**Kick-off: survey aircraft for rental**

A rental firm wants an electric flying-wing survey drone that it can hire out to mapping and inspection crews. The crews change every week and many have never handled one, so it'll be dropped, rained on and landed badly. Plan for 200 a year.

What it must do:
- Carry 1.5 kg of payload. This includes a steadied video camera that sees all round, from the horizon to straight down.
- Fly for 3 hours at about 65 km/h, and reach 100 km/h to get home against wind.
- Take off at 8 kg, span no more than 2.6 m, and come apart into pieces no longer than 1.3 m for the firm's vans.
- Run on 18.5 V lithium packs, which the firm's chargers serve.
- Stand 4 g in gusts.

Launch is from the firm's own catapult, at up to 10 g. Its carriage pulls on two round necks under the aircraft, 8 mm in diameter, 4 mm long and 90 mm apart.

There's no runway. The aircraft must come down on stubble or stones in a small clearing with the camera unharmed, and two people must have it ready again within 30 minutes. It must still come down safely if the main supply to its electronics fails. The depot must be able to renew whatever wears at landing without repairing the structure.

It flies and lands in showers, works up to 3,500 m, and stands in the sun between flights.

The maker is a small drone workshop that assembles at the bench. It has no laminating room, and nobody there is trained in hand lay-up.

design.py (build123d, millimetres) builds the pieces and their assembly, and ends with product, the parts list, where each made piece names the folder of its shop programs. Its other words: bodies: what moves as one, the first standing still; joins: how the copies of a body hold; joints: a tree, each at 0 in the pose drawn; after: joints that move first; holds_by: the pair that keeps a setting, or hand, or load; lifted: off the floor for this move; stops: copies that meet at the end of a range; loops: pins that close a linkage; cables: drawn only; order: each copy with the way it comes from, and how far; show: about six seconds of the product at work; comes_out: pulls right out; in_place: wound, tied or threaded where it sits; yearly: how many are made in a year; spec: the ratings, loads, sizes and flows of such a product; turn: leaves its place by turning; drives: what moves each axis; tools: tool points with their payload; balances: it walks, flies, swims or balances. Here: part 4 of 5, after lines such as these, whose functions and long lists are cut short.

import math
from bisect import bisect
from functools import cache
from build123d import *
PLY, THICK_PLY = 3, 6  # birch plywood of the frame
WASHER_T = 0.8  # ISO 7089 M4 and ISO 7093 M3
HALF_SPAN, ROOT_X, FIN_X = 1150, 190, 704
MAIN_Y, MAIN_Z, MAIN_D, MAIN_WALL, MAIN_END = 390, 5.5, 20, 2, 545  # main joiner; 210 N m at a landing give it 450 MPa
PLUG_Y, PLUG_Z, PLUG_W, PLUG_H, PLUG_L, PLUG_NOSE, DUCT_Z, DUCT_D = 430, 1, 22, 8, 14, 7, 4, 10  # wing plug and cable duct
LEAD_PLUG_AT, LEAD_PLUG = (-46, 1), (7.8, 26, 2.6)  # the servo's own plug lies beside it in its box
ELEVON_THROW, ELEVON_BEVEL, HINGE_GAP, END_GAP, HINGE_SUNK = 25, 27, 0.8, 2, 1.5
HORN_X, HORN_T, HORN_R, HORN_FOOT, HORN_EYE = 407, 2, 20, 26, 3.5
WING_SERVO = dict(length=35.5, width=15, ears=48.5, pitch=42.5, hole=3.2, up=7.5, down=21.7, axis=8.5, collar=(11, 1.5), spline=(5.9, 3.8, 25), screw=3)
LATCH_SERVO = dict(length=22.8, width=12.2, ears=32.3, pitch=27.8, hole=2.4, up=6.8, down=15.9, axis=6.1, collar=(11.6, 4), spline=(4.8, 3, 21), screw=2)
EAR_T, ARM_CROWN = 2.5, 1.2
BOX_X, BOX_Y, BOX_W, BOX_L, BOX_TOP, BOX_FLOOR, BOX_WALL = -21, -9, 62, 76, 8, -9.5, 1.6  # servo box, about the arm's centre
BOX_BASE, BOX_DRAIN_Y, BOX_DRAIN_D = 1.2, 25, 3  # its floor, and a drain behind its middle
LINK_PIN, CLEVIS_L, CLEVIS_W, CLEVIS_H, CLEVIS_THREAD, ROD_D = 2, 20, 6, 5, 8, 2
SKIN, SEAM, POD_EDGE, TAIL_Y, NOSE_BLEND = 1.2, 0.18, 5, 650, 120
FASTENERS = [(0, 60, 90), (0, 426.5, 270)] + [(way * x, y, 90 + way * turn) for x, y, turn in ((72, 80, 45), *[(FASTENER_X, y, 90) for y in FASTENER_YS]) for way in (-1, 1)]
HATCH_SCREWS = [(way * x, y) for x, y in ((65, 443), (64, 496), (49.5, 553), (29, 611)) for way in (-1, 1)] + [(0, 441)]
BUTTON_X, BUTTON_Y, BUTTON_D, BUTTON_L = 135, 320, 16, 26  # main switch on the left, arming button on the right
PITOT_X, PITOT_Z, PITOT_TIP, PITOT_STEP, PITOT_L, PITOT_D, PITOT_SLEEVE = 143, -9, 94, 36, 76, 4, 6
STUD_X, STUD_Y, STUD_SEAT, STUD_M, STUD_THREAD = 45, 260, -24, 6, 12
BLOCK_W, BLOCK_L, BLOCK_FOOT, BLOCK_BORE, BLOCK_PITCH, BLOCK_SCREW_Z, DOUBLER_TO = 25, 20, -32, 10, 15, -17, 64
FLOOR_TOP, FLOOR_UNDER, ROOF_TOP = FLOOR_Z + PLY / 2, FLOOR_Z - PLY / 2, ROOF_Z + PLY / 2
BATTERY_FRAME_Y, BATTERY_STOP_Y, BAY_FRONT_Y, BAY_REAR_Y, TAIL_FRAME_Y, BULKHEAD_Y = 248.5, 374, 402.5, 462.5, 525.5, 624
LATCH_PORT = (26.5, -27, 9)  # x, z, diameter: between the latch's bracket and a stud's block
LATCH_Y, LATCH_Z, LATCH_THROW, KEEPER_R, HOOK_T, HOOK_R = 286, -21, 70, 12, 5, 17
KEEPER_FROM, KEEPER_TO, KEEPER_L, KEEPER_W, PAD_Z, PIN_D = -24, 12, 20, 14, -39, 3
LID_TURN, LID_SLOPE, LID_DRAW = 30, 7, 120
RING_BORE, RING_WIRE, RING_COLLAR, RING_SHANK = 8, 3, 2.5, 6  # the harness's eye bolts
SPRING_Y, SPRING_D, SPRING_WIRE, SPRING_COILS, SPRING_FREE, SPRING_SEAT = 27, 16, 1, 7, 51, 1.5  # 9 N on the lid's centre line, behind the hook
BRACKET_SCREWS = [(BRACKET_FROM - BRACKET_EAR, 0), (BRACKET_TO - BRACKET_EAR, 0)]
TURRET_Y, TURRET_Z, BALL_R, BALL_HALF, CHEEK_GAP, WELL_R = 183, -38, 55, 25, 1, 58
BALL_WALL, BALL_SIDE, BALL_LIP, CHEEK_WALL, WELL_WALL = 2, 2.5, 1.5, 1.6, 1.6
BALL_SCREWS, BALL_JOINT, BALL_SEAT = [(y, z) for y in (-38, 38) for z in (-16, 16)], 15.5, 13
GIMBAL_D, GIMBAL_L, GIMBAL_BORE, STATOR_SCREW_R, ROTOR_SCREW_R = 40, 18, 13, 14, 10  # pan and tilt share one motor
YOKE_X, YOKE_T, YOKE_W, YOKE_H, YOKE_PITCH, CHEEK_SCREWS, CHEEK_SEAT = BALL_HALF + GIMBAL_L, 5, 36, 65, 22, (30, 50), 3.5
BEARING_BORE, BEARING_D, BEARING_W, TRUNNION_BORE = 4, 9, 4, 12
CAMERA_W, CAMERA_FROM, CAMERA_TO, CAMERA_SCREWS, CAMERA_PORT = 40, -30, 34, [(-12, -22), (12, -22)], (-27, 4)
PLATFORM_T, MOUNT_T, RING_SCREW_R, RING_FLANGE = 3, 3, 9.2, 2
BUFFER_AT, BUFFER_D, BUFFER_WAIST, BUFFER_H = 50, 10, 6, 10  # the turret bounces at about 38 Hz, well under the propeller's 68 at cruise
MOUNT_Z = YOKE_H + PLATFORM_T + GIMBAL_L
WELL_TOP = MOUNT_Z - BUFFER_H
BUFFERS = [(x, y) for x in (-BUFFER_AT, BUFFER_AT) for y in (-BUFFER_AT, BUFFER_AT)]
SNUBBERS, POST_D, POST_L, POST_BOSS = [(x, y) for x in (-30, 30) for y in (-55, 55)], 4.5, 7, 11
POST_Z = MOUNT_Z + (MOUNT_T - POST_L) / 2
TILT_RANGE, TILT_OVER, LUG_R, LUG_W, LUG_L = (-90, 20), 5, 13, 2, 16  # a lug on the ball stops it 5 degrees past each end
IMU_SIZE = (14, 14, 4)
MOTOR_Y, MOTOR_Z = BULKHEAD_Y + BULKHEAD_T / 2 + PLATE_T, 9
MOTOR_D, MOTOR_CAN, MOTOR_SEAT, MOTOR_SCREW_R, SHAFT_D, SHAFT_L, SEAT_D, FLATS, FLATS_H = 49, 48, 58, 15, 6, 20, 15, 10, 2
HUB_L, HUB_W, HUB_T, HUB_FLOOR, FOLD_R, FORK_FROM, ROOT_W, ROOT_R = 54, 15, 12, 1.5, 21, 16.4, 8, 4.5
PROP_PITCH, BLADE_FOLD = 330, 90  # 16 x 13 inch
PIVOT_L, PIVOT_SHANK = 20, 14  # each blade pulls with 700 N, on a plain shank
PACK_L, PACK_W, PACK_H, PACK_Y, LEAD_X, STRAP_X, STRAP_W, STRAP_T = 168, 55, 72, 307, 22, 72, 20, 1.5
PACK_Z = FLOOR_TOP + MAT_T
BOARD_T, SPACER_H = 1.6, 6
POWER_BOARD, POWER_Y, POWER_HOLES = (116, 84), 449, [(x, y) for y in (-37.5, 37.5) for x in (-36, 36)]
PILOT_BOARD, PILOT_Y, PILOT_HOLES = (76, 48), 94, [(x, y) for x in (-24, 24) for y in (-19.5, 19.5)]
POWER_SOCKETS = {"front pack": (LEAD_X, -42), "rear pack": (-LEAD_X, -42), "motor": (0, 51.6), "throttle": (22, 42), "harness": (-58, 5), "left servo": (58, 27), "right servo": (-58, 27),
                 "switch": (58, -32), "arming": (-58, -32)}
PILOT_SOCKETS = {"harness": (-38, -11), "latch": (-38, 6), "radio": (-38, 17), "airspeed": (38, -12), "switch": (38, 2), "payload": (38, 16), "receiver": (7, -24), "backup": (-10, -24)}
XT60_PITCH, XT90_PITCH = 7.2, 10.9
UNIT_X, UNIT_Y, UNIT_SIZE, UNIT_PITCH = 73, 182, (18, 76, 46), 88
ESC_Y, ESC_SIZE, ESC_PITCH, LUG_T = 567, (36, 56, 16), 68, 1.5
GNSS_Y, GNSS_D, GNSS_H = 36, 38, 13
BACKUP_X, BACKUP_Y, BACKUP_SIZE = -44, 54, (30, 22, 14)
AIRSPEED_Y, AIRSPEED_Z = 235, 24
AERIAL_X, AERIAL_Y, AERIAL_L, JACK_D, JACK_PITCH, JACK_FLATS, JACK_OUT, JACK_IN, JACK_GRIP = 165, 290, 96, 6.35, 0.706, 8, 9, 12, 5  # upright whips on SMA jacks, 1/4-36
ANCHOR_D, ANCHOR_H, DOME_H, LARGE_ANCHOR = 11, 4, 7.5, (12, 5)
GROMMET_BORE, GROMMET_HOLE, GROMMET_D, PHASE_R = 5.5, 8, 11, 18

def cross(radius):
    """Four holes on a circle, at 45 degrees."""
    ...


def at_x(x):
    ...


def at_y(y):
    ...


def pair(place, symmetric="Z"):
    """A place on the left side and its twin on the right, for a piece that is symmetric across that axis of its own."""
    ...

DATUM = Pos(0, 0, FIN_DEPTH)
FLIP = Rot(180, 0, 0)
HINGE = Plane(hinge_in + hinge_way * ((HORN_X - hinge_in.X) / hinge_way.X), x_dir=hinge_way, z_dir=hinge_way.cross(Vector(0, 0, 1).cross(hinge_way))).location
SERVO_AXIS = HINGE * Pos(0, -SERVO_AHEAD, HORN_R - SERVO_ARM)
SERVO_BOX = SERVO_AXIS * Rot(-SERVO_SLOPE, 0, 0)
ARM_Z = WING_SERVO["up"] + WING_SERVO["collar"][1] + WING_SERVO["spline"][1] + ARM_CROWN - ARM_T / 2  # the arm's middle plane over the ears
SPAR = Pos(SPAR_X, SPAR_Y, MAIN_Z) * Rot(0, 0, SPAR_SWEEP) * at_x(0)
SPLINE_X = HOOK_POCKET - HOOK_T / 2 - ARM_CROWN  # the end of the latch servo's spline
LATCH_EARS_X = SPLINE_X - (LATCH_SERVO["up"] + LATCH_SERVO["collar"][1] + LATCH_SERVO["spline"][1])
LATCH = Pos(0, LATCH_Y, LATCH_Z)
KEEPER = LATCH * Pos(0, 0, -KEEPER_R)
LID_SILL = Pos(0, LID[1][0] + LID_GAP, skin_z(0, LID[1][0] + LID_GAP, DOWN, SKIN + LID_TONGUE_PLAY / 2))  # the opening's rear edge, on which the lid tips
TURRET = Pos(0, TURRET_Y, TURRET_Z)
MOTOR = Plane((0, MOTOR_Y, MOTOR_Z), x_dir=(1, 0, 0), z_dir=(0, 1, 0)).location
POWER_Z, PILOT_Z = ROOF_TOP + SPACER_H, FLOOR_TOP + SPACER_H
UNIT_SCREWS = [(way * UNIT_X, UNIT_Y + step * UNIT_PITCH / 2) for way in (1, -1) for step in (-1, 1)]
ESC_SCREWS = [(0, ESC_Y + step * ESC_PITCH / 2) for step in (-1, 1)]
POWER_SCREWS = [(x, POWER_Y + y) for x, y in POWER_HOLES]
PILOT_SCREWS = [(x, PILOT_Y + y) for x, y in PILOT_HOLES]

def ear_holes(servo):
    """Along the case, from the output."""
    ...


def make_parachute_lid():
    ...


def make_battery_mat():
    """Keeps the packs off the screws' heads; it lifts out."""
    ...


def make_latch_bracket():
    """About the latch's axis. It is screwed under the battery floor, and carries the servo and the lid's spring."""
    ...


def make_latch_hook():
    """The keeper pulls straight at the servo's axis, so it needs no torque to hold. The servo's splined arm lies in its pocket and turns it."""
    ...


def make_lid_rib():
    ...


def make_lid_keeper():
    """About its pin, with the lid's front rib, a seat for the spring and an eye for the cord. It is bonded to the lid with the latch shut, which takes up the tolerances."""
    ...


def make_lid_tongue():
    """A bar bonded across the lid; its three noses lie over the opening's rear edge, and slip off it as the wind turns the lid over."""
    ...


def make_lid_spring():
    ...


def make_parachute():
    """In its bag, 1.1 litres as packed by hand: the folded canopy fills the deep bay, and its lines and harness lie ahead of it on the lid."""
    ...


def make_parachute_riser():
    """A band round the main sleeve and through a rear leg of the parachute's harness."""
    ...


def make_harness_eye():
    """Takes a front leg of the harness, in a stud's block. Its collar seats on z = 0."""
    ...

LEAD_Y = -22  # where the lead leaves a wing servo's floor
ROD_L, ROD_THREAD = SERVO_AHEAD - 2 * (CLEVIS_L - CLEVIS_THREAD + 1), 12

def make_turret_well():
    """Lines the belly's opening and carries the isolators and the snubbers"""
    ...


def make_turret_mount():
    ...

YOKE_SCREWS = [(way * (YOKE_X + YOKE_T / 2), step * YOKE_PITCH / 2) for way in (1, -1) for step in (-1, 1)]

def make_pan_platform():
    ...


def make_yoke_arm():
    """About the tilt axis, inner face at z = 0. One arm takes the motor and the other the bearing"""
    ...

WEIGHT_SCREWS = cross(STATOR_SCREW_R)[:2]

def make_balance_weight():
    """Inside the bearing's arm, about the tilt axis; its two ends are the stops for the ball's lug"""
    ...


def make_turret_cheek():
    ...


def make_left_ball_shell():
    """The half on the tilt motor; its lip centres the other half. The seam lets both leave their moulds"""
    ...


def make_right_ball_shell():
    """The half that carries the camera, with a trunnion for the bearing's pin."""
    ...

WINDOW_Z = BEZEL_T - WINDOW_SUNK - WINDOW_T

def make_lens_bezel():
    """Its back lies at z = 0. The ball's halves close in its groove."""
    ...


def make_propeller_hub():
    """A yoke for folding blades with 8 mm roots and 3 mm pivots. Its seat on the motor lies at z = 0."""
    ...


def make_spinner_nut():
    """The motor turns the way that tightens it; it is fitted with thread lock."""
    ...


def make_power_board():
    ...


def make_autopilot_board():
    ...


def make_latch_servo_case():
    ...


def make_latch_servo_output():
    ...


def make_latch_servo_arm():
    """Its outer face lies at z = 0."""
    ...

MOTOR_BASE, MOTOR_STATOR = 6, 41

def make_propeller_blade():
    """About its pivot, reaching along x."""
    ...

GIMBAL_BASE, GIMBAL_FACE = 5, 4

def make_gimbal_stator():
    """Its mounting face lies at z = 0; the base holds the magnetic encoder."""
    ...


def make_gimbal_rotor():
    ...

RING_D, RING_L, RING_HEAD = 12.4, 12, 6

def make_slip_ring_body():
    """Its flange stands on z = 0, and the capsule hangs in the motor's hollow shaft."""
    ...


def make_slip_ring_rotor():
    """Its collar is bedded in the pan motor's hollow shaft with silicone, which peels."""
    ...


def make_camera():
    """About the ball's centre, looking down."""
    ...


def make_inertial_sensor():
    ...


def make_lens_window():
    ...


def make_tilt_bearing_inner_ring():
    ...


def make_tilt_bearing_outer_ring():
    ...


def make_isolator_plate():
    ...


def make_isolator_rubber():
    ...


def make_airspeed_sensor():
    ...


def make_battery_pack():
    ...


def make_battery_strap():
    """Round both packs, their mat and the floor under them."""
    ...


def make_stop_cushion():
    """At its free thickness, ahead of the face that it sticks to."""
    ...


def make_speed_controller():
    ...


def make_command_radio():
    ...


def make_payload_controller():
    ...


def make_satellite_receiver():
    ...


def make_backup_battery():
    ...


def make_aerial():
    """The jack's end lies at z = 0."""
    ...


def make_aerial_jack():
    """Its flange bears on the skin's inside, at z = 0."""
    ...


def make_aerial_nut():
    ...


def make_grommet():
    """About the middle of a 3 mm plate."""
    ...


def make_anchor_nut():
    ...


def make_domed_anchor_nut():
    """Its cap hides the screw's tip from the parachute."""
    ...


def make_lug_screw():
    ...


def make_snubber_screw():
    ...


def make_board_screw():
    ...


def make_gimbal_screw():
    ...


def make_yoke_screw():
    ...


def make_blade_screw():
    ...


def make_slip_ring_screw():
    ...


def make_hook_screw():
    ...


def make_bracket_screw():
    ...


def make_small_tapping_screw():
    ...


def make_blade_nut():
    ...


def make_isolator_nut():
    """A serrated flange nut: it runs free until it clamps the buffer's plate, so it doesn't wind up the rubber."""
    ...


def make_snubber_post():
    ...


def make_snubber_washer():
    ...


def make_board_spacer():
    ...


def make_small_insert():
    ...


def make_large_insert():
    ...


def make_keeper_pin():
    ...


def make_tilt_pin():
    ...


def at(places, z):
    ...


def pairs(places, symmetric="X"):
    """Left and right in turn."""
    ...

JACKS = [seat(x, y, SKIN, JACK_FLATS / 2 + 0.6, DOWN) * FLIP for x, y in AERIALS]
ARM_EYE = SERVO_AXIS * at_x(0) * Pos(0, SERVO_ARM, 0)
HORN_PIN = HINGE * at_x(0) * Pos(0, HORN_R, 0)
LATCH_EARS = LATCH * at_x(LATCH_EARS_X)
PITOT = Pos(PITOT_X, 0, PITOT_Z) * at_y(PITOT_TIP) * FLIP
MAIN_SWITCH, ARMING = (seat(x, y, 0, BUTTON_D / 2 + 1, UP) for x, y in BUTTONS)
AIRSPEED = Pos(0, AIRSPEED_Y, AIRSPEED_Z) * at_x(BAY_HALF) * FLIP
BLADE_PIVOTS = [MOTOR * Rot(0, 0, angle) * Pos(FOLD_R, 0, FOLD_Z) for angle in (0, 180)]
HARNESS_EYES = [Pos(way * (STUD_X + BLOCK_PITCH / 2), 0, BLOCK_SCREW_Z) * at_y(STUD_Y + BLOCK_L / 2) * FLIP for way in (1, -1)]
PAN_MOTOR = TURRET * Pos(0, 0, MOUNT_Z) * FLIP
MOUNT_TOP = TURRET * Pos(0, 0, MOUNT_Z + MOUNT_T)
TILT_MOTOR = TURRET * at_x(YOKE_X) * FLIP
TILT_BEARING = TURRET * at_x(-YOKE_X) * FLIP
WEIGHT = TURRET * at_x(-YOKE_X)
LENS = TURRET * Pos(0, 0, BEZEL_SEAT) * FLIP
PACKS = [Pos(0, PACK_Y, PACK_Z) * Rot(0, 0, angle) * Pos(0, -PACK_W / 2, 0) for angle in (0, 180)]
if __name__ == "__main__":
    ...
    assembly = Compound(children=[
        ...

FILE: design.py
        DATUM * MOTOR * Pos(0, 0, MOTOR_SEAT) * make_propeller_hub(),  # Propeller hub-1
        DATUM * MOTOR * Pos(0, 0, MOTOR_SEAT + HUB_T) * make_spinner_nut(),  # Spinner nut-1
        *[DATUM * place * make_propeller_blade() for place in BLADE_PIVOTS],  # Propeller blade
        *[DATUM * place * at_y(-HUB_W / 2) * make_blade_screw() for place in BLADE_PIVOTS],  # Blade screw
        *[DATUM * place * at_y(HUB_W / 2) * FLIP * make_blade_nut() for place in BLADE_PIVOTS],  # Blade nut
        # Turret
        DATUM * TURRET * make_turret_well(),  # Turret well-1
        *[DATUM * TURRET * place * make_large_insert() for place in at(BUFFERS, WELL_TOP)],  # Well insert
        *[DATUM * TURRET * place * make_isolator_plate() for place in at(BUFFERS, WELL_TOP)],  # Isolator lower plate
        *[DATUM * TURRET * place * make_isolator_rubber() for place in at(BUFFERS, WELL_TOP + BUFFER_H / 2)],  # Isolator rubber
        *[DATUM * TURRET * place * FLIP * make_isolator_plate() for place in at(BUFFERS, MOUNT_Z)],  # Isolator upper plate
        *[DATUM * MOUNT_TOP * place * make_isolator_nut() for place in at(BUFFERS, 0)],  # Isolator nut
        DATUM * TURRET * Pos(0, 0, MOUNT_Z) * make_turret_mount(),  # Turret mount-1
        *[DATUM * TURRET * place * make_grommet() for place in at(SNUBBERS, MOUNT_Z + MOUNT_T / 2)],  # Snubber grommet
        *[DATUM * TURRET * place * make_small_insert() for place in at(SNUBBERS, POST_Z)],  # Snubber insert
        *[DATUM * TURRET * place * make_snubber_post() for place in at(SNUBBERS, POST_Z)],  # Snubber post
        *[DATUM * TURRET * place * make_snubber_washer() for place in at(SNUBBERS, POST_Z + POST_L)],  # Snubber washer
        *[DATUM * TURRET * place * make_snubber_screw() for place in at(SNUBBERS, POST_Z + POST_L + WASHER_T)],  # Snubber screw
        *[DATUM * place * make_gimbal_stator() for place in (PAN_MOTOR, TILT_MOTOR)],  # Gimbal stator
        *[DATUM * place * make_gimbal_rotor() for place in (PAN_MOTOR, TILT_MOTOR)],  # Gimbal rotor
        *[DATUM * MOUNT_TOP * place * make_gimbal_screw() for place in at(cross(STATOR_SCREW_R), 0)],  # Pan stator screw
        *[DATUM * PAN_MOTOR * place * make_gimbal_screw() for place in at(cross(ROTOR_SCREW_R), GIMBAL_L + PLATFORM_T)],  # Pan rotor screw
        DATUM * MOUNT_TOP * make_slip_ring_body(),  # Slip ring body-1
        DATUM * MOUNT_TOP * make_slip_ring_rotor(),  # Slip ring rotor-1
        *[DATUM * MOUNT_TOP * Pos(x, 0, RING_FLANGE) * make_slip_ring_screw() for x in (-RING_SCREW_R, RING_SCREW_R)],  # Slip ring screw
        DATUM * TURRET * Pos(0, 0, YOKE_H) * make_pan_platform(),  # Pan platform-1
        DATUM * TURRET * Pos(0, 0, YOKE_H + PLATFORM_T / 2) * make_grommet(),  # Platform grommet-1
        *[DATUM * place * make_yoke_arm() for place in pairs([TURRET * at_x(YOKE_X)])],  # Yoke arm
        *[DATUM * TURRET * place * make_yoke_screw() for place in at(YOKE_SCREWS, YOKE_H + PLATFORM_T)],  # Yoke screw
        *[DATUM * place * make_turret_cheek() for place in (TURRET, TURRET * Rot(0, 0, 180))],  # Turret cheek
        *[DATUM * place * make_yoke_screw() for place in pairs([TURRET * Pos(0, 0, z) * at_x(YOKE_X + YOKE_T + CHEEK_SEAT) for z in CHEEK_SCREWS])],  # Cheek screw
        *[DATUM * TILT_MOTOR * place * FLIP * make_yoke_screw() for place in at(cross(STATOR_SCREW_R), -YOKE_T)],  # Tilt stator screw
        *[DATUM * TILT_MOTOR * place * make_gimbal_screw() for place in at(cross(ROTOR_SCREW_R), GIMBAL_L + BALL_SIDE)],  # Tilt rotor screw
        DATUM * TILT_BEARING * make_tilt_bearing_outer_ring(),  # Tilt bearing outer ring-1
        DATUM * TILT_BEARING * make_tilt_bearing_inner_ring(),  # Tilt bearing inner ring-1
        DATUM * WEIGHT * make_balance_weight(),  # Balance weight-1
        *[DATUM * WEIGHT * place * FLIP * make_yoke_screw() for place in at(WEIGHT_SCREWS, -YOKE_T)],  # Weight screw
        DATUM * TURRET * at_x(-YOKE_X - BEARING_W) * make_tilt_pin(),  # Tilt pin-1
        DATUM * TURRET * make_left_ball_shell(),  # Left ball shell-1
        DATUM * TURRET * make_right_ball_shell(),  # Right ball shell-1
        *[DATUM * TURRET * at_x(BALL_SEAT) * place * FLIP * make_small_tapping_screw() for place in at(BALL_SCREWS, 0)],  # Shell screw
        DATUM * TURRET * make_camera(),  # Camera-1
        DATUM * TURRET * Pos(0, 0, CAMERA_TO) * make_inertial_sensor(),  # Inertial sensor-1
        *[DATUM * TURRET * at_x(-BALL_HALF) * place * FLIP * make_yoke_screw() for place in at(CAMERA_SCREWS, 0)],  # Camera screw
        DATUM * LENS * make_lens_bezel(),  # Lens bezel-1
        DATUM * LENS * Pos(0, 0, WINDOW_Z) * make_lens_window(),  # Lens window-1
        # Parachute
        DATUM * make_parachute(),  # Parachute-1
        *[DATUM * Pos(0, MAIN_Y, MAIN_Z) * at_x(x) * make_parachute_riser() for x in (STUD_X, -STUD_X)],  # Parachute riser
        *[DATUM * place * make_harness_eye() for place in HARNESS_EYES],  # Harness eye
        DATUM * make_parachute_lid(),  # Parachute lid-1
        DATUM * KEEPER * make_lid_keeper(),  # Lid keeper-1
        DATUM * KEEPER * at_x(-KEEPER_W / 2) * make_keeper_pin(),  # Keeper pin-1
        DATUM * make_lid_tongue(),  # Lid tongue-1
        DATUM * make_lid_rib(),  # Lid rib-1
        DATUM * Pos(0, LATCH_Y + SPRING_Y, PAD_Z - SPRING_SEAT) * make_lid_spring(),  # Lid spring-1
        DATUM * LATCH * make_latch_bracket(),  # Latch bracket-1
        *[DATUM * Pos(0, LATCH_Y, 0) * place * make_small_insert() for place in at(BRACKET_SCREWS, FLOOR_UNDER)],  # Bracket insert
        *[DATUM * Pos(0, LATCH_Y, 0) * place * make_bracket_screw() for place in at(BRACKET_SCREWS, FLOOR_TOP)],  # Bracket screw
        DATUM * LATCH_EARS * make_latch_servo_case(),  # Latch servo case-1
        DATUM * LATCH_EARS * make_latch_servo_output(),  # Latch servo output-1
        DATUM * LATCH * at_x(SPLINE_X + ARM_CROWN) * make_latch_servo_arm(),  # Latch servo arm-1
        *[DATUM * LATCH_EARS * Pos(x, 0, EAR_T) * make_small_tapping_screw() for x in ear_holes(LATCH_SERVO)],  # Latch servo screw
        DATUM * LATCH * at_x(0) * make_latch_hook(),  # Latch hook-1
        DATUM * LATCH * at_x(HOOK_T / 2) * make_hook_screw(),  # Hook screw-1
        # Equipment
        DATUM * Pos(0, PACK_Y, FLOOR_TOP) * make_battery_mat(),  # Battery mat-1
        DATUM * Pos(0, BATTERY_STOP_Y - THICK_PLY / 2, 0) * make_stop_cushion(),  # Stop cushion-1
        *[DATUM * place * make_battery_pack() for place in PACKS],  # Battery pack
        *[DATUM * Pos(x, PACK_Y, FLOOR_TOP) * make_battery_strap() for x in (STRAP_X, -STRAP_X)],  # Battery strap
        DATUM * Pos(0, POWER_Y, POWER_Z) * make_power_board(),  # Power board-1
        DATUM * Pos(0, PILOT_Y, PILOT_Z) * make_autopilot_board(),  # Autopilot board-1
        *[DATUM * place * make_board_spacer() for place in at(POWER_SCREWS, ROOF_TOP) + at(PILOT_SCREWS, FLOOR_TOP)],  # Board spacer
        *[DATUM * place * make_board_screw() for place in at(POWER_SCREWS, POWER_Z + BOARD_T) + at(PILOT_SCREWS, PILOT_Z + BOARD_T)],  # Board screw
        *[DATUM * place * FLIP * make_domed_anchor_nut() for place in at(POWER_SCREWS, ROOF_TOP - PLY)],  # Roof nut
        *[DATUM * place * FLIP * make_anchor_nut() for place in at(PILOT_SCREWS + UNIT_SCREWS, FLOOR_UNDER)],  # Floor nut
        *[DATUM * place * FLIP * make_anchor_nut() for place in at(ESC_SCREWS, FLOOR_UNDER)],  # Tail nut
        DATUM * Pos(0, ESC_Y, FLOOR_TOP) * make_speed_controller(),  # Speed controller-1
        DATUM * Pos(-UNIT_X, UNIT_Y, FLOOR_TOP) * make_command_radio(),  # Command radio-1
        DATUM * Pos(UNIT_X, UNIT_Y, FLOOR_TOP) * make_payload_controller(),  # Payload controller-1
        *[DATUM * place * make_lug_screw() for place in at(UNIT_SCREWS + ESC_SCREWS, FLOOR_TOP + LUG_T)],  # Lug screw
        DATUM * Pos(0, GNSS_Y, FLOOR_TOP) * make_satellite_receiver(),  # Satellite receiver-1
        DATUM * Pos(BACKUP_X, BACKUP_Y, FLOOR_TOP) * make_backup_battery(),  # Backup battery-1
        DATUM * AIRSPEED * make_airspeed_sensor(),  # Airspeed sensor-1
        *[DATUM * place * make_aerial_jack() for place in JACKS],  # Aerial jack
        *[DATUM * place * Pos(0, 0, SKIN + 0.05) * make_aerial_nut() for place in JACKS],  # Aerial nut
        *[DATUM * place * Pos(0, 0, JACK_OUT) * make_aerial() for place in JACKS],  # Aerial
    ])


# ======================================================================== Product


def spot(place):
    """A point of the aircraft, above the floor."""
    return [round(value, 3) for value in (DATUM * place).position]


def way(place, local):
    return [round(value, 5) for value in (place * Pos(*local)).position - place.position]


def copies(name, *numbers):
    return [f"{name}-{number}" for number in numbers]


def every(name, count):
    return copies(name, *range(1, count + 1))


def made(name, material, finish, **more):
    return {name: {"folder": name.lower().replace(" wing panel", " panel").replace(" ", "_"), "material": material, "finish": finish, **more}}


def unit(bought, material, finish, grams, *threads, **more):
    return {"bought": bought, "material": material, "finish": finish, "grams": grams, **({"threads": list(threads)} if threads else {}), **more}


COARSE = {2: 0.4, 2.5: 0.45, 3: 0.5, 4: 0.7, 6: 1}


def thread(d, place, first, last, male=False, pitch=None):
    start, end = ([round(value, 3) for value in (place * Pos(0, 0, z)).position] for z in (first, last))
    return {"male": male, "d": d, "pitch": pitch or COARSE[d], "from": start, "to": end}


def joined(kind, first, *others):
    return [[first, other, kind] for other in others]


def put(names, source, travel):
    return {"put": [names] if isinstance(names, str) else names, "from": list(source), "travel": travel}


def group(name, base, *steps):
    return {"group": name, "steps": [{"put": [base] if isinstance(base, str) else base}, *steps]}


def hinge(name, on, moves, place, axis, **more):
    return {"name": name, "type": "hinge", "on": on, "moves": moves, "at": spot(place), "axis": way(place, axis), **more}


def cable(d, finish, *corners, on="airframe", ends_on=None):
    """Straight runs from corner to corner, with a bend of 3.2 diameters at each."""
    corners = [Vector(corner) for corner in corners]
    headings = [(b - a).normalized() for a, b in zip(corners, corners[1:])]
    stations = [(corners[0], headings[0])]
    for corner, before, after in zip(corners[1:], headings, headings[1:]):
        lead = max(3.2 * d * math.tan(math.radians(before.get_angle(after)) / 2), 2)
        stations += [(corner - before * lead, before), (corner + after * lead, after)]
    stations.append((corners[-1], headings[-1]))
    bodies = [on] * (len(stations) - 2) + [ends_on or on] * 2
    return {"d": d, "finish": finish, "through": [[body, spot(Pos(point)), [round(v, 4) for v in heading]] for body, (point, heading) in zip(bodies, stations)]}


def power_socket(name, across=0, up=2.5):
    x, y = POWER_SOCKETS[name]
    return Vector(x + across, POWER_Y + y, POWER_Z + BOARD_T + up)


def pilot_socket(name):
    x, y = PILOT_SOCKETS[name]
    return Vector(x, PILOT_Y + y, PILOT_Z + BOARD_T + 2.5)


def point(place, *local):
    return (place * Pos(*local)).position


HANDS = {"left": 1, "right": 2}  # the number of each hand's first copy
FROM_ABOVE, FROM_BELOW, FROM_LEFT, FROM_RIGHT, FROM_FRONT, FROM_REAR = (0, 0, 1), (0, 0, -1), (1, 0, 0), (-1, 0, 0), (0, -1, 0), (0, 1, 0)


def wing(hand):
    """Bodies, joins, joints, cables and steps of one wing with its elevon."""
    first, title, sign = HANDS[hand], hand.title(), 1 if hand == "left" else -1
    inner, outer, elevon, carrier, tip_plate, tip_cap = (f"{title} {name}-1" for name in ("inner wing panel", "outer wing panel", "elevon", "servo carrier", "tip plate", "tip cap"))

    def own(name, count=1):
        names = copies(name, *range(first, 2 * count + 1, 2))
        return names if count > 1 else names[0]

    def side(place):
        return pair(place, "X")[first - 1]

    def flip(vector):
        return [sign * vector[0], vector[1], vector[2]]

    inboard, along_spar, along_hinge, off_hinge = flip(FROM_RIGHT), flip(way(SPAR, (0, 0, 1))), flip(way(HINGE, (1, 0, 0))), flip(way(HINGE, (0, 0, 1)))
    off_box, along_rod = flip(way(SERVO_BOX, (0, 0, 1))), flip(way(HINGE, (0, 1, 0)))
    surface, arm, rod = f"{hand} elevon", f"{hand} servo arm", f"{hand} pushrod"
    lead_end, (plug_x, plug_y), plug_z = -ARM_Z - WING_SERVO["down"], LEAD_PLUG_AT, BOX_FLOOR + BOX_BASE + LEAD_PLUG[2] / 2

    def in_box(*corners):
        return [flip(tuple(point(SERVO_BOX, *corner))) for corner in corners]

    return {
        "bodies": {surface: [elevon, own("Elevon horn"), own("Elevon torque tube"), *own("Hinge elevon leaf", 3)], arm: [own("Wing servo output"), own("Wing servo arm")],
                   rod: [own("Pushrod"), *own("Rod nut", 2), *own("Clevis", 2), *own("Clevis pin", 2), *own("Clevis clip", 2)]},
        "joins": [*joined("glue", inner, *map(own, ("Wing rib", "Fin", "Main wing sleeve", "Rear wing sleeve", "Wing spar", "Spar tee", "Spar cap", "Wing tongue", "Servo box")), *own("Hinge block", 3)),
                  *[[block, leaf, "glue"] for block, leaf in zip(own("Hinge block", 3), own("Hinge wing leaf", 3))],
                  *joined("glue", outer, own("Fin"), own("Wing spar"), tip_plate),
                  [tip_plate, tip_cap, "glue"],  # contact cement
                  *joined("glue", own("Spar tee"), own("Main wing sleeve"), own("Wing spar")),
                  *joined("glue", own("Wing rib"), *map(own, ("Main wing sleeve", "Rear wing sleeve", "Wing tongue", "Wing plug"))),
                  *joined("press", own("Servo box"), *own("Servo box insert", 2)),  # knurled inserts, melted in
                  *joined("glue", elevon, own("Elevon horn"), own("Elevon torque tube"), *own("Hinge elevon leaf", 3)),
                  *joined("glue", own("Elevon torque tube"), own("Elevon horn"), *own("Hinge elevon leaf", 3)),
                  *[[pin, clip, "snap"] for pin, clip in zip(own("Clevis pin", 2), own("Clevis clip", 2))]],
        "joints": [hinge(surface, "airframe", surface, side(HINGE), (1, 0, 0), range=[-ELEVON_THROW, ELEVON_THROW]),
                   hinge(arm, "airframe", arm, side(SERVO_AXIS), (1, 0, 0)),
                   hinge(rod, arm, rod, side(ARM_EYE), (0, 0, 1))],
        "loops": [{"between": [rod, surface], "at": spot(side(HORN_PIN)), "axis": along_hinge}],
        "drives": [{"joint": surface, "by": [own("Wing servo case"), own("Wing servo output")], "rated": 0.6, "peak": 1.6, "speed": 320}],
        "cables": [cable(2.5, "black rubber", power_socket(f"{hand} servo"), *map(flip, [(69, 476, 55), (72, 427, 52), (100, 427, 50), (128, PLUG_Y, PLUG_Z), (ROOT_X - PLUG_L, PLUG_Y, PLUG_Z)])),
                   cable(2.5, "black rubber", *map(flip, [(ROOT_X + PLUG_L, PLUG_Y, PLUG_Z), (210, PLUG_Y, PLUG_Z), (224, PLUG_Y, DUCT_Z), (HORN_X - 35, PLUG_Y, DUCT_Z)]),
                         *in_box((plug_x, LEAD_Y, -4), (plug_x, plug_y - LEAD_PLUG[1] / 2, plug_z))),
                   # The servo's own lead is slack, so that servo and plug lift out with the carrier
                   *[cable(1.2, f"{colour} rubber", *in_box((lead_end, LEAD_Y + side, 4), (plug_x + side, LEAD_Y + side, 4), (plug_x + side, 24, 4), (plug_x + side, 24, plug_z),
                                                             (plug_x + side, plug_y + LEAD_PLUG[1] / 2, plug_z))) for colour, side in (("brown", -1.3), ("red", 0), ("orange", 1.3))]],
        "order": [
            group(f"{hand} servo", carrier,
                  put([own("Wing servo case"), own("Wing servo output"), own("Wing servo arm")], [-v for v in off_box], 40),
                  put(own("Servo screw", 2), along_hinge, 15)),
            group(f"{hand} horn", own("Elevon torque tube"), put(own("Elevon horn"), [-v for v in along_hinge], 110)),
            group(f"{hand} surface", elevon, put(f"@{hand} horn", off_hinge, 40), put(own("Hinge wing leaf", 3) + own("Hinge elevon leaf", 3), off_hinge, 15),
                  put(own("Hinge block", 3), [-v for v in along_rod], 20)),
            group(f"{hand} linkage", own("Pushrod"), *[put(end, source, 15) for name in ("Rod nut", "Clevis") for end, source in zip(own(name, 2), ([-v for v in along_rod], along_rod))]),
            group(f"{hand} wing", inner,
                  put(own("Spar tee"), FROM_ABOVE, 50), put(own("Wing rib"), inboard, 20),
                  put([own("Main wing sleeve"), own("Rear wing sleeve"), own("Wing tongue"), own("Wing plug")], inboard, MAIN_END - ROOT_X + 10),
                  put(own("Wing spar"), along_spar, 330), put(own("Fin"), along_spar, 370), put(outer, along_spar, 370), put(own("Spar cap"), FROM_ABOVE, 20),
                  put(tip_plate, flip(FROM_LEFT), 20), put(tip_cap, flip(FROM_LEFT), 20),
                  put(own("Servo box"), FROM_ABOVE, 40), put([*own("Servo box insert", 2), own("Servo lead plug")], off_box, 25), put(f"@{hand} servo", off_box, 40), put(own("Carrier screw", 2), off_box, 15),
                  put(f"@{hand} surface", FROM_ABOVE, 50), put(f"@{hand} linkage", off_hinge, 20), put(own("Clevis pin", 2), along_hinge, 12), put(own("Clevis clip", 2), off_hinge, 10))],
    }


WINGS = [wing(hand) for hand in HANDS]


def of_wings(key):
    return [entry for one in WINGS for entry in one[key]]


MOTOR_NAME = "brushless outrunner motor 5055, 380 KV, 18.5 V, 1200 W"
GIMBAL_NAME = "hollow-shaft brushless gimbal motor 3506 with magnetic encoder, 12 V, 0.1 N m"
WING_SERVO_NAME = "metal-gear wing servo 36 x 15 with potentiometer, 6 V, 1.2 N m"
LATCH_SERVO_NAME = "metal-gear micro servo 23 x 12 with potentiometer, 5 V, 0.35 N m"
ISOLATOR_NAME = "waisted rubber buffer mount 10 x 10 M4, two studs 10 mm"
SLIP_RING_NAME = "capsule slip ring 12.4 mm, 12 ways, 2 A"
HINGE_NAME = "nylon pin hinge 16 x 32"
BUTTON_THREAD = thread(BUTTON_D, Pos(), 0, -12, male=True, pitch=1)

ANCHOR_NUT = unit("self-locking bonding anchor nut M3", "stainless steel 304", "stainless steel", 0.9, thread(3, Pos(), 0, ANCHOR_H))
# Machine screws that don't run into a self-locking nut have a nylon patch (DIN 267-28), since liquid thread lock cracks ASA; only the motor's take the liquid.
STANDARD = {
    "ISO7380 M3x8": ("Carrier screw",), "ISO7380 M3x10": ("Lug screw",), "ISO7380 M3x12": ("Snubber screw", "Hatch screw"), "ISO7380 M3x16": ("Board screw",),
    "ISO7380 M2.5x6": ("Pan stator screw", "Pan rotor screw", "Tilt rotor screw"), "ISO7380 M2.5x8": ("Yoke screw", "Cheek screw", "Tilt stator screw", "Camera screw", "Weight screw"),
    "ISO4762 M4x8": ("Motor screw, thread lock",), "ISO4762 M4x16": ("Mount screw",), "ISO4762 M4x20": ("Block screw", "Wing lock screw"), "ISO10642 M3x8": ("Bracket screw",),
    "ISO4762 M2x4": ("Slip ring screw",), "ISO4762 M2x8": ("Hook screw",),
    "TAPPING 2.9x9.5": ("Servo screw",), "TAPPING 2.2x9.5": ("Shell screw", "Latch servo screw"),
    "ISO4032 M2": ("Rod nut",), "ISO10511 M3": ("Blade nut",), "ISO7089 M4": ("Block washer",),
    "INSERT M3x5": ("Servo box insert", "Bracket insert", "Snubber insert"), "INSERT M4x6": ("Wing lock insert", "Well insert"),
    "DIN6799 1.5": ("Clevis clip",), "ISO2338 3x14": ("Keeper pin",), "ISO2338 4x16": ("Tilt pin",),
    "BEARING 684": ("Tilt bearing outer ring", "Tilt bearing inner ring"),
}
POD_GREY, WING_WHITE, TURRET_GREY = "#9a9b9d paint", "#f0f0f0 plastic", "#3b3c3f plastic"
CROSS_PLATES = ["Front floor-1", "Battery frame-1", "Battery floor-1", "Battery stop-1", "Bay front wall-1", "Bay roof-1", "Bay rear wall-1", "Tail frame-1"]
SEAM_STRIPS, LEDGES, COOLING_SCOOPS = ([f"{hand.title()} {name}-1" for hand in HANDS] for name in ("seam strip", "bay ledge", "cooling scoop"))
PLYWOOD = [name[:-2] for name in CROSS_PLATES] + ["Tail floor", "Tail rail", "Motor bulkhead", "Stud doubler", "Keel", "Root rib", "Wing rib", "Wing tongue",
                                                  "Hatch girder", "Hatch arch", "Hatch cross rib", "Hatch edge rib", "Pack shoe"]
FOAM = [f"{hand.title()} {name}" for hand in HANDS for name in ("inner wing panel", "outer wing panel", "elevon", "tip cap")] + ["Spar cap"]
PRINTED = ["Wing lock", "Latch bracket", "Lid keeper", "Lid tongue", "Lid rib", "Pitot saddle", "Left seam strip", "Right seam strip", "Left bay ledge", "Right bay ledge"]
LEAD_Z, PLUG_UP, WINDINGS_Y = PACK_Z + PACK_H + 4, 4, MOTOR_Y + MOTOR_BASE + 3
ESC_TOP, ESC_REAR, UNIT_FRONT, UNIT_TOP = FLOOR_TOP + ESC_SIZE[2], ESC_Y + ESC_SIZE[1] / 2, UNIT_Y - UNIT_SIZE[1] / 2, FLOOR_TOP + UNIT_SIZE[2]
POLES = {"red rubber": -0.5, "black rubber": 0.5}  # in pitches of a plug

product = {
    "name": "Gryphon 12 flying wing survey UAV",
    "yearly": 200,
    "pieces": {
        **{k: v for name in ("Lower shell", "Upper shell", "Front hatch", "Rear hatch", "Parachute lid", "Air scoop", "Left cooling scoop", "Right cooling scoop") for k, v in made(name, "ASA", POD_GREY).items()},
        **{k: v for name in ("Left ball shell", "Right ball shell", "Turret cheek", "Turret well") for k, v in made(name, "ASA", TURRET_GREY).items()},
        **{k: v for name in ("Servo box", "Left servo carrier", "Right servo carrier", "Hinge block", "Left tip plate", "Right tip plate") for k, v in made(name, "ASA", WING_WHITE).items()},
        **{k: v for name in PRINTED for k, v in made(name, "ASA", "dark grey plastic").items()},
        **{k: v for name in PLYWOOD for k, v in made(name, "plywood", "plywood").items()},
        **{k: v for name in FOAM for k, v in made(name, "foam", WING_WHITE).items()},
        **made("Battery mat", "foam", "black plastic"),
        **made("Shoe mat", "foam", "black plastic"),
        **made("Landing pad", "foam", "#9a9b9d plastic"),
        **made("Spar tee", "aluminium 6061-T6", "aluminium"),
        **made("Fin", "plywood", "#f0f0f0 paint"),
        **made("Elevon horn", "phenolic laminate", "#8a5f3c plastic"),
        **made("Latch hook", "acetal (POM)", "white plastic"),
        **made("Lid spring", "stainless steel 304", "stainless steel"),
        **made("Pushrod", "stainless steel 304", "stainless steel", threads=[thread(2, Pos(), end * ROD_L / 2, end * (ROD_L / 2 - ROD_THREAD), male=True) for end in (-1, 1)]),
        **made("Launch stud", "stainless steel 303", "stainless steel", threads=[thread(STUD_M, Pos(), 2, STUD_THREAD, male=True)]),
        **made("Stud block", "aluminium 6061-T6", "aluminium", threads=[thread(STUD_M, Pos(), STUD_SEAT - BLOCK_FOOT, FLOOR_UNDER - BLOCK_FOOT)]),
        **made("Motor mount", "aluminium 6061-T6", "aluminium"),
        **made("Balance weight", "stainless steel 304", "stainless steel"),
        **made("Turret mount", "aluminium 6061-T6", "aluminium"),
        **made("Pan platform", "aluminium 6061-T6", "aluminium"),
        **made("Yoke arm", "aluminium 6061-T6", "aluminium"),
        **made("Lens bezel", "aluminium 6061-T6", "black anodised aluminium"),
        **made("Propeller hub", "aluminium 7075-T6", "aluminium"),
        **made("Spinner nut", "aluminium 7075-T6", "aluminium"),
        **made("Power board", "FR4", "green plastic"),
        **made("Autopilot board", "FR4", "green plastic"),
        **{name: {"bought": size, "finish": "brass" if "INSERT" in size else "stainless steel"} for size, names in STANDARD.items() for name in names},
        **{name: unit("rubber grommet 5.5 x 8 x 11 for a 3 mm panel", "rubber EPDM", "black rubber", 0.25) for name in ("Phase grommet", "Platform grommet", "Snubber grommet")},
        **{name: ANCHOR_NUT for name in ("Hatch nut", "Floor nut", "Tail nut")},
        "Roof nut": unit("domed self-locking bonding anchor nut M3", "stainless steel 304", "stainless steel", 1.3, thread(3, Pos(), 0, DOME_H - 1)),
        "Bulkhead nut": unit("self-locking bonding anchor nut M4", "stainless steel 304", "stainless steel", 1.7, thread(4, Pos(), 0, LARGE_ANCHOR[1])),
        "Isolator nut": unit("serrated flange nut M4, class 8, zinc plated", "steel", "zinc steel", 1.46, thread(4, Pos(), 0, 4.6)),
        "Snubber post": unit("aluminium round spacer M3 x 7, plain, outside 4.5", "aluminium", "plain aluminium", 0.15),
        "Snubber washer": unit("large or penny washer ISO7093 M3, 9 x 0.8, zinc steel", "steel", "zinc steel", 0.35),
        "Screw retainer": unit("nylon retaining washer for a captive M3 screw, 6 x 3", "PA6", "black plastic", 0.07),
        "Hatch stud": unit("quarter-turn stud 4 mm, slotted head", "stainless steel 303", "stainless steel", 1.5),
        "Stud retainer": unit("nylon retaining washer for a captive 4 mm quarter-turn stud, 6 x 2.5", "PA6", "black plastic", 0.05),
        "Hatch receptacle": unit("clip-on leaf spring receptacle for a 4 mm quarter-turn stud", "stainless spring steel 301", "stainless steel", 1.5, flexible=True),
        "Harness eye": unit("eye bolt M4 x 6 with a collar and an 8 mm eye", "stainless steel 316", "stainless steel", 3.3, thread(4, Pos(), 0, -RING_SHANK, male=True)),
        "Front gasket": unit("self-adhesive soft closed-cell EPDM foam tape (10 kPa at 30%) 10 x 5, 1060 long", "foam", "black rubber", 7.6),
        "Rear gasket": unit("self-adhesive soft closed-cell EPDM foam tape (10 kPa at 30%) 10 x 5, 560 long", "foam", "black rubber", 3.9),
        "Blanking plug": unit("rubber blanking plug for a 9 mm hole", "rubber EPDM", "#9a9b9d rubber", 0.4),
        "Edge trim": unit("rubber edge trim for a 3 mm panel, 130 long", "rubber EPDM", "black rubber", 4),
        "Main joiner": unit("carbon fibre tube 20 x 16", "carbon fibre", "black plastic", 191),
        "Rear joiner": unit("carbon fibre tube 10 x 8", "carbon fibre", "black plastic", 30),
        "Wing spar": unit("carbon fibre tube 16 x 13", "carbon fibre", "black plastic", 57),
        "Elevon torque tube": unit("roll-wrapped carbon fibre tube 6 x 4", "carbon fibre", "black plastic", 9),
        "Main pod sleeve": unit("glass fibre sleeve for a 20 mm wing tube, 380 long", "glass fibre", "#c9cfa8 plastic", 42),
        "Rear pod sleeve": unit("glass fibre sleeve for a 10 mm wing tube, 380 long", "glass fibre", "#c9cfa8 plastic", 22),
        "Main wing sleeve": unit("glass fibre sleeve for a 20 mm wing tube, 355 long", "glass fibre", "#c9cfa8 plastic", 39),
        "Rear wing sleeve": unit("glass fibre sleeve for a 10 mm wing tube, 150 long", "glass fibre", "#c9cfa8 plastic", 9),
        "Wing plug": unit("keyed 6-pin wing plug, 10 A", "PA6", "green plastic", 4),
        "Wing socket": unit("keyed 6-pin wing socket, 10 A", "PA6", "green plastic", 3),
        "Servo lead plug": unit("keyed 3-pin servo plug and socket with a catch, 3 A", "PA6", "black plastic", 0.8),
        "Hinge wing leaf": unit(HINGE_NAME, "PA6", WING_WHITE, 0.4),
        "Hinge elevon leaf": unit(HINGE_NAME, "PA6", WING_WHITE, 0.3),
        "Wing servo case": unit(WING_SERVO_NAME, "PA6-GF30", "black plastic", 34),
        "Wing servo output": unit(WING_SERVO_NAME, "steel", "steel", 1.3),
        "Wing servo arm": unit(WING_SERVO_NAME, "PA6-GF30", "black plastic", 1),
        "Clevis": unit("steel clevis M2", "steel", "zinc steel", 1.8, thread(2, at_x(CLEVIS_L), 0, -CLEVIS_THREAD - 2)),
        "Clevis pin": unit("headed clevis pin 2 mm, grooved for a clip", "stainless steel 304", "stainless steel", 0.2),
        "Blade screw": unit("socket head propeller pivot screw M3 x 20 with a plain shank, class 12.9, zinc flake", "steel", "zinc steel", 1.5, thread(3, Pos(), -PIVOT_SHANK, -PIVOT_L, male=True)),
        "Motor base": unit(MOTOR_NAME, "aluminium", "black anodised aluminium", 50, *[thread(4, place, 0, MOTOR_BASE) for place in at(cross(MOTOR_SCREW_R), 0)]),
        "Motor stator": unit(MOTOR_NAME, "copper", "copper", 140),
        "Motor rotor": unit(MOTOR_NAME, "steel", "chrome", 130, thread(SHAFT_D, Pos(), MOTOR_SEAT + SHAFT_L, MOTOR_SEAT + HUB_T - 3, male=True)),
        "Propeller blade": unit("carbon folding propeller blade 16 x 13 inch, 8 mm root", "carbon fibre", "#2a2a2c plastic", 16),
        "Isolator lower plate": unit(ISOLATOR_NAME, "zinc steel", "zinc steel", 1.5, thread(4, Pos(), 0, -10, male=True)),
        "Isolator rubber": unit(ISOLATOR_NAME, "rubber, 40 shore a", "black", 0.4),
        "Isolator upper plate": unit(ISOLATOR_NAME, "zinc steel", "zinc steel", 1.5, thread(4, Pos(), 0, -10, male=True)),
        "Gimbal stator": unit(GIMBAL_NAME, "aluminium", "black anodised aluminium", 48, *[thread(2.5, place, 0, GIMBAL_BASE) for place in at(cross(STATOR_SCREW_R), 0)]),
        "Gimbal rotor": unit(GIMBAL_NAME, "aluminium", "black anodised aluminium", 30, *[thread(2.5, place, 0, -GIMBAL_FACE) for place in at(cross(ROTOR_SCREW_R), GIMBAL_L)]),
        "Slip ring body": unit(SLIP_RING_NAME, "PA6-GF30", "black plastic", 7),
        "Slip ring rotor": unit(SLIP_RING_NAME, "PA6-GF30", "black plastic", 2),
        "Camera": unit("10x zoom block camera, 12 V 4 W", "aluminium", "black plastic", 150, *[thread(2.5, at_x(-CAMERA_W / 2) * place, 0, 5) for place in at(CAMERA_SCREWS, 0)]),
        "Lens window": unit("coated glass window 34 x 2", "glass", "clear", 4.5),
        "Inertial sensor": unit("gimbal inertial sensor, gyroscope and accelerometer, I2C, 5 V 0.02 W", "ABS", "black plastic", 1.5),
        "Parachute": unit("ripstop nylon parachute 4 m2 with lines and a four-leg harness, packed in its bag", "fabric", "orange fabric", 330),
        "Parachute riser": unit("aramid webbing band 7 mm", "aramid webbing", "yellow fabric", 0.9, flexible=True),
        "Latch servo case": unit(LATCH_SERVO_NAME, "PA6-GF30", "black plastic", 12),
        "Latch servo output": unit(LATCH_SERVO_NAME, "steel", "steel", 1, thread(2, Pos(0, 0, SPLINE_X - LATCH_EARS_X), 0, -5)),
        "Latch servo arm": unit(LATCH_SERVO_NAME, "PA6-GF30", "black plastic", 0.2),
        "Battery pack": unit("lithium polymer battery 5S 18.5 V 16 Ah with protection, thermistor and a lifting loop", "lithium cells", "#2f4f8f plastic", 1450),
        "Battery strap": unit("hook-and-loop strap 20 mm", "nylon webbing", "black fabric", 8, flexible=True),
        "Stop cushion": unit("self-adhesive soft open-cell polyurethane foam pad 116 x 40 x 10", "foam", "black rubber", 1.6),
        "Backup battery": unit("NiMH backup battery 4.8 V 0.3 Ah", "nickel cells", "green plastic", 28),
        "Board spacer": unit("aluminium round spacer M3 x 6, plain, outside 6", "aluminium", "plain aluminium", 0.33),
        "Speed controller": unit("sealed brushless speed controller 80 A, 6S, with brake", "aluminium", "#b02820 paint", 85),
        "Command radio": unit("command and telemetry radio modem, 12 V 4 W", "aluminium", "black anodised aluminium", 80),
        "Payload controller": unit("gimbal driver and video transmitter, 12 V 6 W", "aluminium", "aluminium", 85),
        "Satellite receiver": unit("GPS and GLONASS receiver with compass, 5 V 0.3 W", "ABS", "black plastic", 22),
        "Airspeed sensor": unit("differential pressure sensor, I2C, 5 V 0.02 W", "PA6", "black plastic", 5),
        "Aerial": unit("flexible half-wave whip aerial with an SMA plug", "TPU", "black plastic", 7, thread(JACK_D, Pos(), -JACK_GRIP, 0, pitch=JACK_PITCH)),
        "Aerial jack": unit("sealed SMA bulkhead jack", "brass", "brass", 3.5, thread(JACK_D, Pos(), 0, JACK_OUT, male=True, pitch=JACK_PITCH)),
        "Aerial nut": unit("serrated panel nut 1/4-36", "brass", "brass", 0.4, thread(JACK_D, Pos(), 0, 2, pitch=JACK_PITCH)),
        "Pitot probe": unit("pitot-static probe 4 mm", "brass", "brass", 9),
        "Main switch": unit("sealed latching two-pole push switch 16 mm, 24 V 3 A", "stainless steel 304", "stainless steel", 16, BUTTON_THREAD),
        "Arming button": unit("sealed latching push switch 16 mm with a red ring lamp, 24 V 3 A", "stainless steel 304", "stainless steel", 16, BUTTON_THREAD),
        "Button nut": unit("panel nut M16 x 1", "brass", "nickel", 2, thread(BUTTON_D, Pos(), 0, 2, pitch=1)),
    },
    "bodies": {
        "airframe": ["Lower shell-1"],
        "propeller": ["Motor rotor-1", "Propeller hub-1", "Spinner nut-1", *every("Blade screw", 2), *every("Blade nut", 2)],
        "first blade": ["Propeller blade-1"],
        "second blade": ["Propeller blade-2"],
        **{name: body for one in WINGS for name, body in one["bodies"].items()},
        "yoke": ["Gimbal rotor-1", "Slip ring rotor-1", "Pan platform-1", "Platform grommet-1", "Gimbal stator-2", "Tilt bearing outer ring-1", *every("Yoke arm", 2), *every("Turret cheek", 2),
                 "Balance weight-1", *every("Weight screw", 2), *[copy for name in ("Pan rotor screw", "Yoke screw", "Cheek screw", "Tilt stator screw") for copy in every(name, 4)]],
        "camera": ["Left ball shell-1", "Right ball shell-1", "Gimbal rotor-2", "Tilt bearing inner ring-1", "Tilt pin-1", "Camera-1", "Inertial sensor-1", "Lens window-1", "Lens bezel-1", *every("Camera screw", 2),
                   *[copy for name in ("Tilt rotor screw", "Shell screw") for copy in every(name, 4)]],
        "hook": ["Latch servo output-1", "Latch servo arm-1", "Latch hook-1", "Hook screw-1"],
        "lid": ["Parachute lid-1", "Lid keeper-1", "Keeper pin-1", "Lid tongue-1", "Lid rib-1"],
    },
    "joins": [
        *[join for keel in every("Keel", 2) for join in joined("glue", keel, *CROSS_PLATES, "Main pod sleeve-1", "Rear pod sleeve-1", "Lower shell-1", "Upper shell-1")],
        *joined("glue", "Battery frame-1", "Front floor-1", "Battery floor-1"),
        *joined("glue", "Battery floor-1", "Battery stop-1", "Bay front wall-1"),
        *[join for doubler in every("Stud doubler", 2) for join in joined("glue", doubler, "Battery frame-1", "Front floor-1", "Lower shell-1")],
        *joined("glue", "Bay roof-1", "Battery stop-1", "Bay front wall-1", "Bay rear wall-1", "Tail frame-1", "Upper shell-1", *every("Roof nut", 4)), ["Battery stop-1", "Stop cushion-1", "glue"],
        *[join for ledge, keel in zip(LEDGES, every("Keel", 2)) for join in joined("glue", ledge, keel, "Lower shell-1")],
        *joined("glue", "Tail floor-1", "Tail frame-1", "Motor bulkhead-1", *every("Tail nut", 2)),
        *[join for rail in every("Tail rail", 2) for join in joined("glue", rail, "Tail frame-1", "Tail floor-1", "Motor bulkhead-1")],
        *joined("glue", "Motor bulkhead-1", *every("Bulkhead nut", 4)), ["Bay rear wall-1", "Edge trim-1", "glue"],
        *joined("glue", "Front floor-1", "Turret well-1", *every("Floor nut", 8)),
        *joined("glue", "Front floor-1", "Satellite receiver-1", "Backup battery-1"), ["Keel-1", "Airspeed sensor-1", "glue"], ["Camera-1", "Inertial sensor-1", "glue"],  # foam tape, which peels
        *[join for n in (1, 2) for join in joined("glue", f"Root rib-{n}", "Main pod sleeve-1", "Rear pod sleeve-1", "Lower shell-1", "Upper shell-1", f"Wing lock-{n}", f"Wing socket-{n}")],
        *joined("glue", "Lower shell-1", "Upper shell-1", "Front floor-1", "Battery frame-1", "Tail frame-1", "Tail floor-1", "Motor bulkhead-1", "Turret well-1", "Pitot saddle-1"),
        *joined("glue", "Upper shell-1", "Tail frame-1", "Motor bulkhead-1", "Front gasket-1", "Rear gasket-1", *every("Hatch nut", len(HATCH_SCREWS))),
        *[join for strip in SEAM_STRIPS for join in joined("glue", strip, "Lower shell-1", "Upper shell-1")], *joined("snap", "Upper shell-1", *every("Blanking plug", 2)),
        *joined("clamp", "Upper shell-1", *every("Hatch receptacle", len(FASTENERS))),
        *[[f"Hatch receptacle-{n}", f"Hatch stud-{n}", "snap"] for n in range(1, len(FASTENERS) + 1)],  # the bar rides over the leaf's ridges
        *joined("glue", "Front hatch-1", "Landing pad-1", *COOLING_SCOOPS, "Hatch arch-1", "Hatch cross rib-1", *every("Hatch girder", 2), *every("Hatch edge rib", 2)),
        *[join for plate in ("Hatch arch-1", "Hatch cross rib-1") for join in joined("glue", plate, *every("Hatch girder", 2), *every("Hatch edge rib", 2))],
        *[join for n in (1, 2) for join in joined("glue", f"Pack shoe-{n}", f"Hatch girder-{n}", f"Shoe mat-{n}")],
        ["Rear hatch-1", "Air scoop-1", "glue"], ["Pitot saddle-1", "Pitot probe-1", "glue"],
        # Knurled inserts, melted in
        *[[f"Wing lock-{n}", f"Wing lock insert-{n}", "press"] for n in (1, 2)],
        *joined("press", "Turret well-1", *every("Well insert", 4), *every("Snubber insert", 4)), *joined("press", "Latch bracket-1", *every("Bracket insert", 2)),
        *of_wings("joins"),
        ["Gimbal rotor-1", "Slip ring rotor-1", "glue"], ["Yoke arm-2", "Tilt bearing outer ring-1", "press"],
        ["Tilt pin-1", "Tilt bearing inner ring-1", "press"], ["Lens bezel-1", "Lens window-1", "glue"], *joined("glue", "Right ball shell-1", "Tilt pin-1", "Lens bezel-1"),
        ["Pan platform-1", "Platform grommet-1", "snap"], *joined("snap", "Motor mount-1", *every("Phase grommet", 3)), *joined("snap", "Turret mount-1", *every("Snubber grommet", 4)),
        *joined("glue", "Parachute lid-1", "Lid keeper-1", "Lid tongue-1", "Lid rib-1"), ["Lid keeper-1", "Keeper pin-1", "glue"],
        ["Latch bracket-1", "Lid spring-1", "glue"],
        *[join for riser in every("Parachute riser", 2) for join in joined("tie", riser, "Main pod sleeve-1", "Parachute-1")],
        *[join for strap in every("Battery strap", 2) for join in joined("tie", strap, "Battery floor-1", "Battery mat-1", *every("Battery pack", 2))],  # hook and loop
    ],
    "joints": [
        hinge("propeller", "airframe", "propeller", MOTOR, (0, 0, 1)),
        *[hinge(f"{name} fold", "propeller", name, place, (0, -1, 0), range=[0, BLADE_FOLD], holds_by="load") for name, place in zip(("first blade", "second blade"), BLADE_PIVOTS)],
        *of_wings("joints"),
        hinge("pan", "airframe", "yoke", TURRET, (0, 0, 1)),
        hinge("tilt", "yoke", "camera", TURRET, (1, 0, 0), range=list(TILT_RANGE)),
        hinge("latch", "airframe", "hook", LATCH, (1, 0, 0), range=[0, LATCH_THROW]),
        {"name": "lid", "type": "turn-slide", "on": "airframe", "moves": "lid", "at": spot(LID_SILL), "about": [1, 0, 0], "axis": way(Rot(LID_TURN + LID_SLOPE, 0, 0), FROM_FRONT),
         "range": {"turn": [0, LID_TURN], "slide": [0, LID_DRAW]}, "after": {"latch": LATCH_THROW, "lid.turn": LID_TURN}, "holds_by": ["Latch hook-1", "Keeper pin-1"], "comes_out": True, "lifted": True},
    ],
    "loops": of_wings("loops"),
    "stops": [{"joint": f"{name} fold", "at": end, "between": [f"Propeller blade-{n}", "Propeller hub-1"]} for n, name in enumerate(("first blade", "second blade"), 1) for end in (0, BLADE_FOLD)],
    "drives": [
        {"joint": "propeller", "by": ["Motor stator-1", "Motor rotor-1"], "rated": 0.8, "peak": 1.3, "speed": 6500 * 6},
        *of_wings("drives"),
        {"joint": "pan", "by": ["Gimbal stator-1", "Gimbal rotor-1"], "rated": 0.06, "peak": 0.1, "speed": 120},
        {"joint": "tilt", "by": ["Gimbal stator-2", "Gimbal rotor-2"], "rated": 0.06, "peak": 0.1, "speed": 120},
        {"joint": "latch", "by": ["Latch servo case-1", "Latch servo output-1"], "rated": 0.15, "peak": 0.35, "speed": 450},
    ],
    "tools": [{"on": "Front floor-1", "at": spot(Pos(0, BATTERY_FRAME_Y - 4, FLOOR_TOP)), "payload_kg": 1.5}],  # the front bay's rating; turret and payload controller take 0.75 of it
    "balances": True,
    # Rails and what they feed
    #   18.5 V, 55 A (full throttle on fresh packs): two packs, each by its XT60 plug and 60 A of fuses -> shunt -> 60 A of fuses -> motor switch -> XT90 plug
    #       -> speed controller -> three phases -> motor
    #   18.5 V, 7 A: shunt -> fuse -> supply switch -> the converters of the three lower rails
    #   12 V, 2 A: power board -> harness -> autopilot board -> command radio; payload controller -> pan motor and encoder;
    #       payload controller -> slip ring -> tilt motor and encoder, camera, inertial sensor
    #   6 V, 4 A: power board -> wing sockets and plugs -> elevon servos, whose pulses come down the harness
    #   5 V, 1.5 A: power board -> harness -> autopilot board -> satellite receiver, airspeed sensor, and by a fuse of its own the latch servo
    #   4.8 V: backup battery -> fuse -> second pole of the main switch -> computer and latch servo, only while the 5 V rail is down.
    #       The 12 V rail keeps it charged, and the computer reads its voltage.
    #   Both switches on the power board are transistors that close slowly, so that no plug sparks. The main switch, outside, works both and so stops every drive;
    #   the arming button, in series with it, works the motor switch alone and is lit while the speed controller is live.
    "cables": [
        *[cable(4, finish, *[(pack.X + pole * XT60_PITCH, y, z) for y, z in ((pack.Y + 10, LEAD_Z), (374, LEAD_Z), (392, plug.Z), (plug.Y + 2, plug.Z))])
          for pack, plug in ((point(place, LEAD_X, 0, 0), power_socket(name, up=PLUG_UP)) for place, name in zip(PACKS, ("front pack", "rear pack"))) for finish, pole in POLES.items()],
        *[cable(5, finish, plug, (1.8 * plug.X, 548, plug.Z), (1.8 * plug.X, 548, ESC_TOP)) for finish, plug in ((finish, power_socket("motor", -pole * XT90_PITCH, 5)) for finish, pole in POLES.items())],
        cable(2, "white rubber", power_socket("throttle"), (22, 503, 55), (15.5, 518, 52), (15.5, 545, 52), (15.5, 545, ESC_TOP)),
        *[cable(5, finish, (0.7 * x, ESC_REAR, 5), (0.7 * x, ESC_REAR + 7, 5), (x, BULKHEAD_Y - 9, MOTOR_Z), (x, WINDINGS_Y, MOTOR_Z)) for finish, x in (("yellow rubber", PHASE_R), ("orange rubber", -PHASE_R))],
        cable(5, "blue rubber", (0, ESC_REAR - 4, ESC_TOP), (0, ESC_REAR - 4, MOTOR_Z + PHASE_R), (0, WINDINGS_Y, MOTOR_Z + PHASE_R)),
        *of_wings("cables"),
        cable(4, "black rubber", power_socket("harness"), (-73, 454, 55), (-73, 420, 52), (-104, 420, 49.5), (-106, 340, 32), (-104, 130, 28), (-66, 126, 24), (-66, 83, 12), pilot_socket("harness")),
        cable(2.5, "black rubber", pilot_socket("radio"), (-76, 111, 4), (-76, UNIT_FRONT, 4)),
        cable(2.5, "black rubber", pilot_socket("payload"), (76, 110, 4), (76, UNIT_FRONT, 4)),
        cable(2.5, "black rubber", pilot_socket("latch"), (-58, 100, 4), (-58, 100, -18), (-72, 150, -22), (-72, 222, LATCH_PORT[1]), (-LATCH_PORT[0], 240, LATCH_PORT[1]),
              (-LATCH_PORT[0], 254, LATCH_PORT[1]), *[point(LATCH_EARS, LATCH_SERVO["axis"] - LATCH_SERVO["length"] - y, 0, 4 - LATCH_SERVO["down"]) for y in (5, 0)]),  # ahead of the lid's opening, clear of the harness
        cable(2, "black rubber", pilot_socket("receiver"), (7, GNSS_Y + GNSS_D / 2 - 1.3, 2)),
        *[cable(1.3, finish, pilot_socket("backup") + (side, 0, 0), (side - 10, 59 - side, 3), (BACKUP_X + BACKUP_SIZE[0] / 2, 59 - side, 2)) for finish, side in (("red rubber", -1), ("black rubber", 1))],
        cable(2, "black rubber", pilot_socket("airspeed"), (70, 82, 4), (86, 118, 44), (86, AIRSPEED_Y, 44), point(AIRSPEED, 0, -9, 4)),
        cable(2, "red rubber", pilot_socket("switch"), (60, 96, 4), (60, 134, 16), (112, 138, 14), (112, 190, 4), (112, BUTTON_Y - 24, 8), *[point(MAIN_SWITCH, 0, -3, -BUTTON_L - z) for z in (10, 0)]),
        *[cable(2, "red rubber", power_socket(name), (way * 70, 417, 55), (way * 82, 413, 52), (way * 98, 413, 50), (way * 98, 386, 30), (way * 116, 356, 14), *[point(button, 0, 3, -BUTTON_L - z) for z in (10, 0)])
          for name, button, way in (("switch", MAIN_SWITCH, 1), ("arming", ARMING, -1))],
        *[cable(2, "#b5835a rubber", (way * (UNIT_X + UNIT_SIZE[0] / 2), 196, 34), (way * 118, 196, 34), (way * 138, 262, 8), *[point(jack, 0, 0, -JACK_IN - z) for z in (14, 0)]) for way, jack in zip((1, -1), JACKS)],
        cable(2.5, "black rubber", (UNIT_X, 164, UNIT_TOP), (UNIT_X, 164, 54), point(PAN_MOTOR, 46, 0, 2.5), point(PAN_MOTOR, GIMBAL_D / 2, 0, 2.5)),
        cable(3, "black rubber", (UNIT_X, 152, UNIT_TOP), (UNIT_X, 152, 63), point(MOUNT_TOP, 0, 0, 22), point(MOUNT_TOP, 0, 0, RING_HEAD)),
        cable(2, "black rubber", point(MOUNT_TOP, 1.2, 0, -RING_L - 2.5), point(TURRET, 1.2, 0, 60), point(TURRET, YOKE_X - 2.5, 0, 60), point(TILT_MOTOR, 0, -GIMBAL_D / 2, 2.5), on="yoke"),
        cable(2, "black rubber", point(MOUNT_TOP, -1.2, 0, -RING_L - 2.5), point(TURRET, -1.2, 0, 60), point(TURRET, -32, 0, 60), point(TURRET, -32, -30, 30), point(TURRET, -32, *CAMERA_PORT),
              point(TURRET, 2, *CAMERA_PORT), on="yoke", ends_on="camera"),
        cable(1.3, "black rubber", *[point(TURRET, *corner) for corner in ((4, -IMU_SIZE[1] / 2, CAMERA_TO + 2), (8, -25, CAMERA_TO + 2), (8, -25, CAMERA_PORT[1] + 4))], on="camera"),
        cable(3.4, "clear silicone", point(PITOT, 0, 0, PITOT_L + 6), point(PITOT, 0, 0, PITOT_L + 18), point(AIRSPEED, -28, 3, 5.5), point(AIRSPEED, -16, 3, 5.5)),
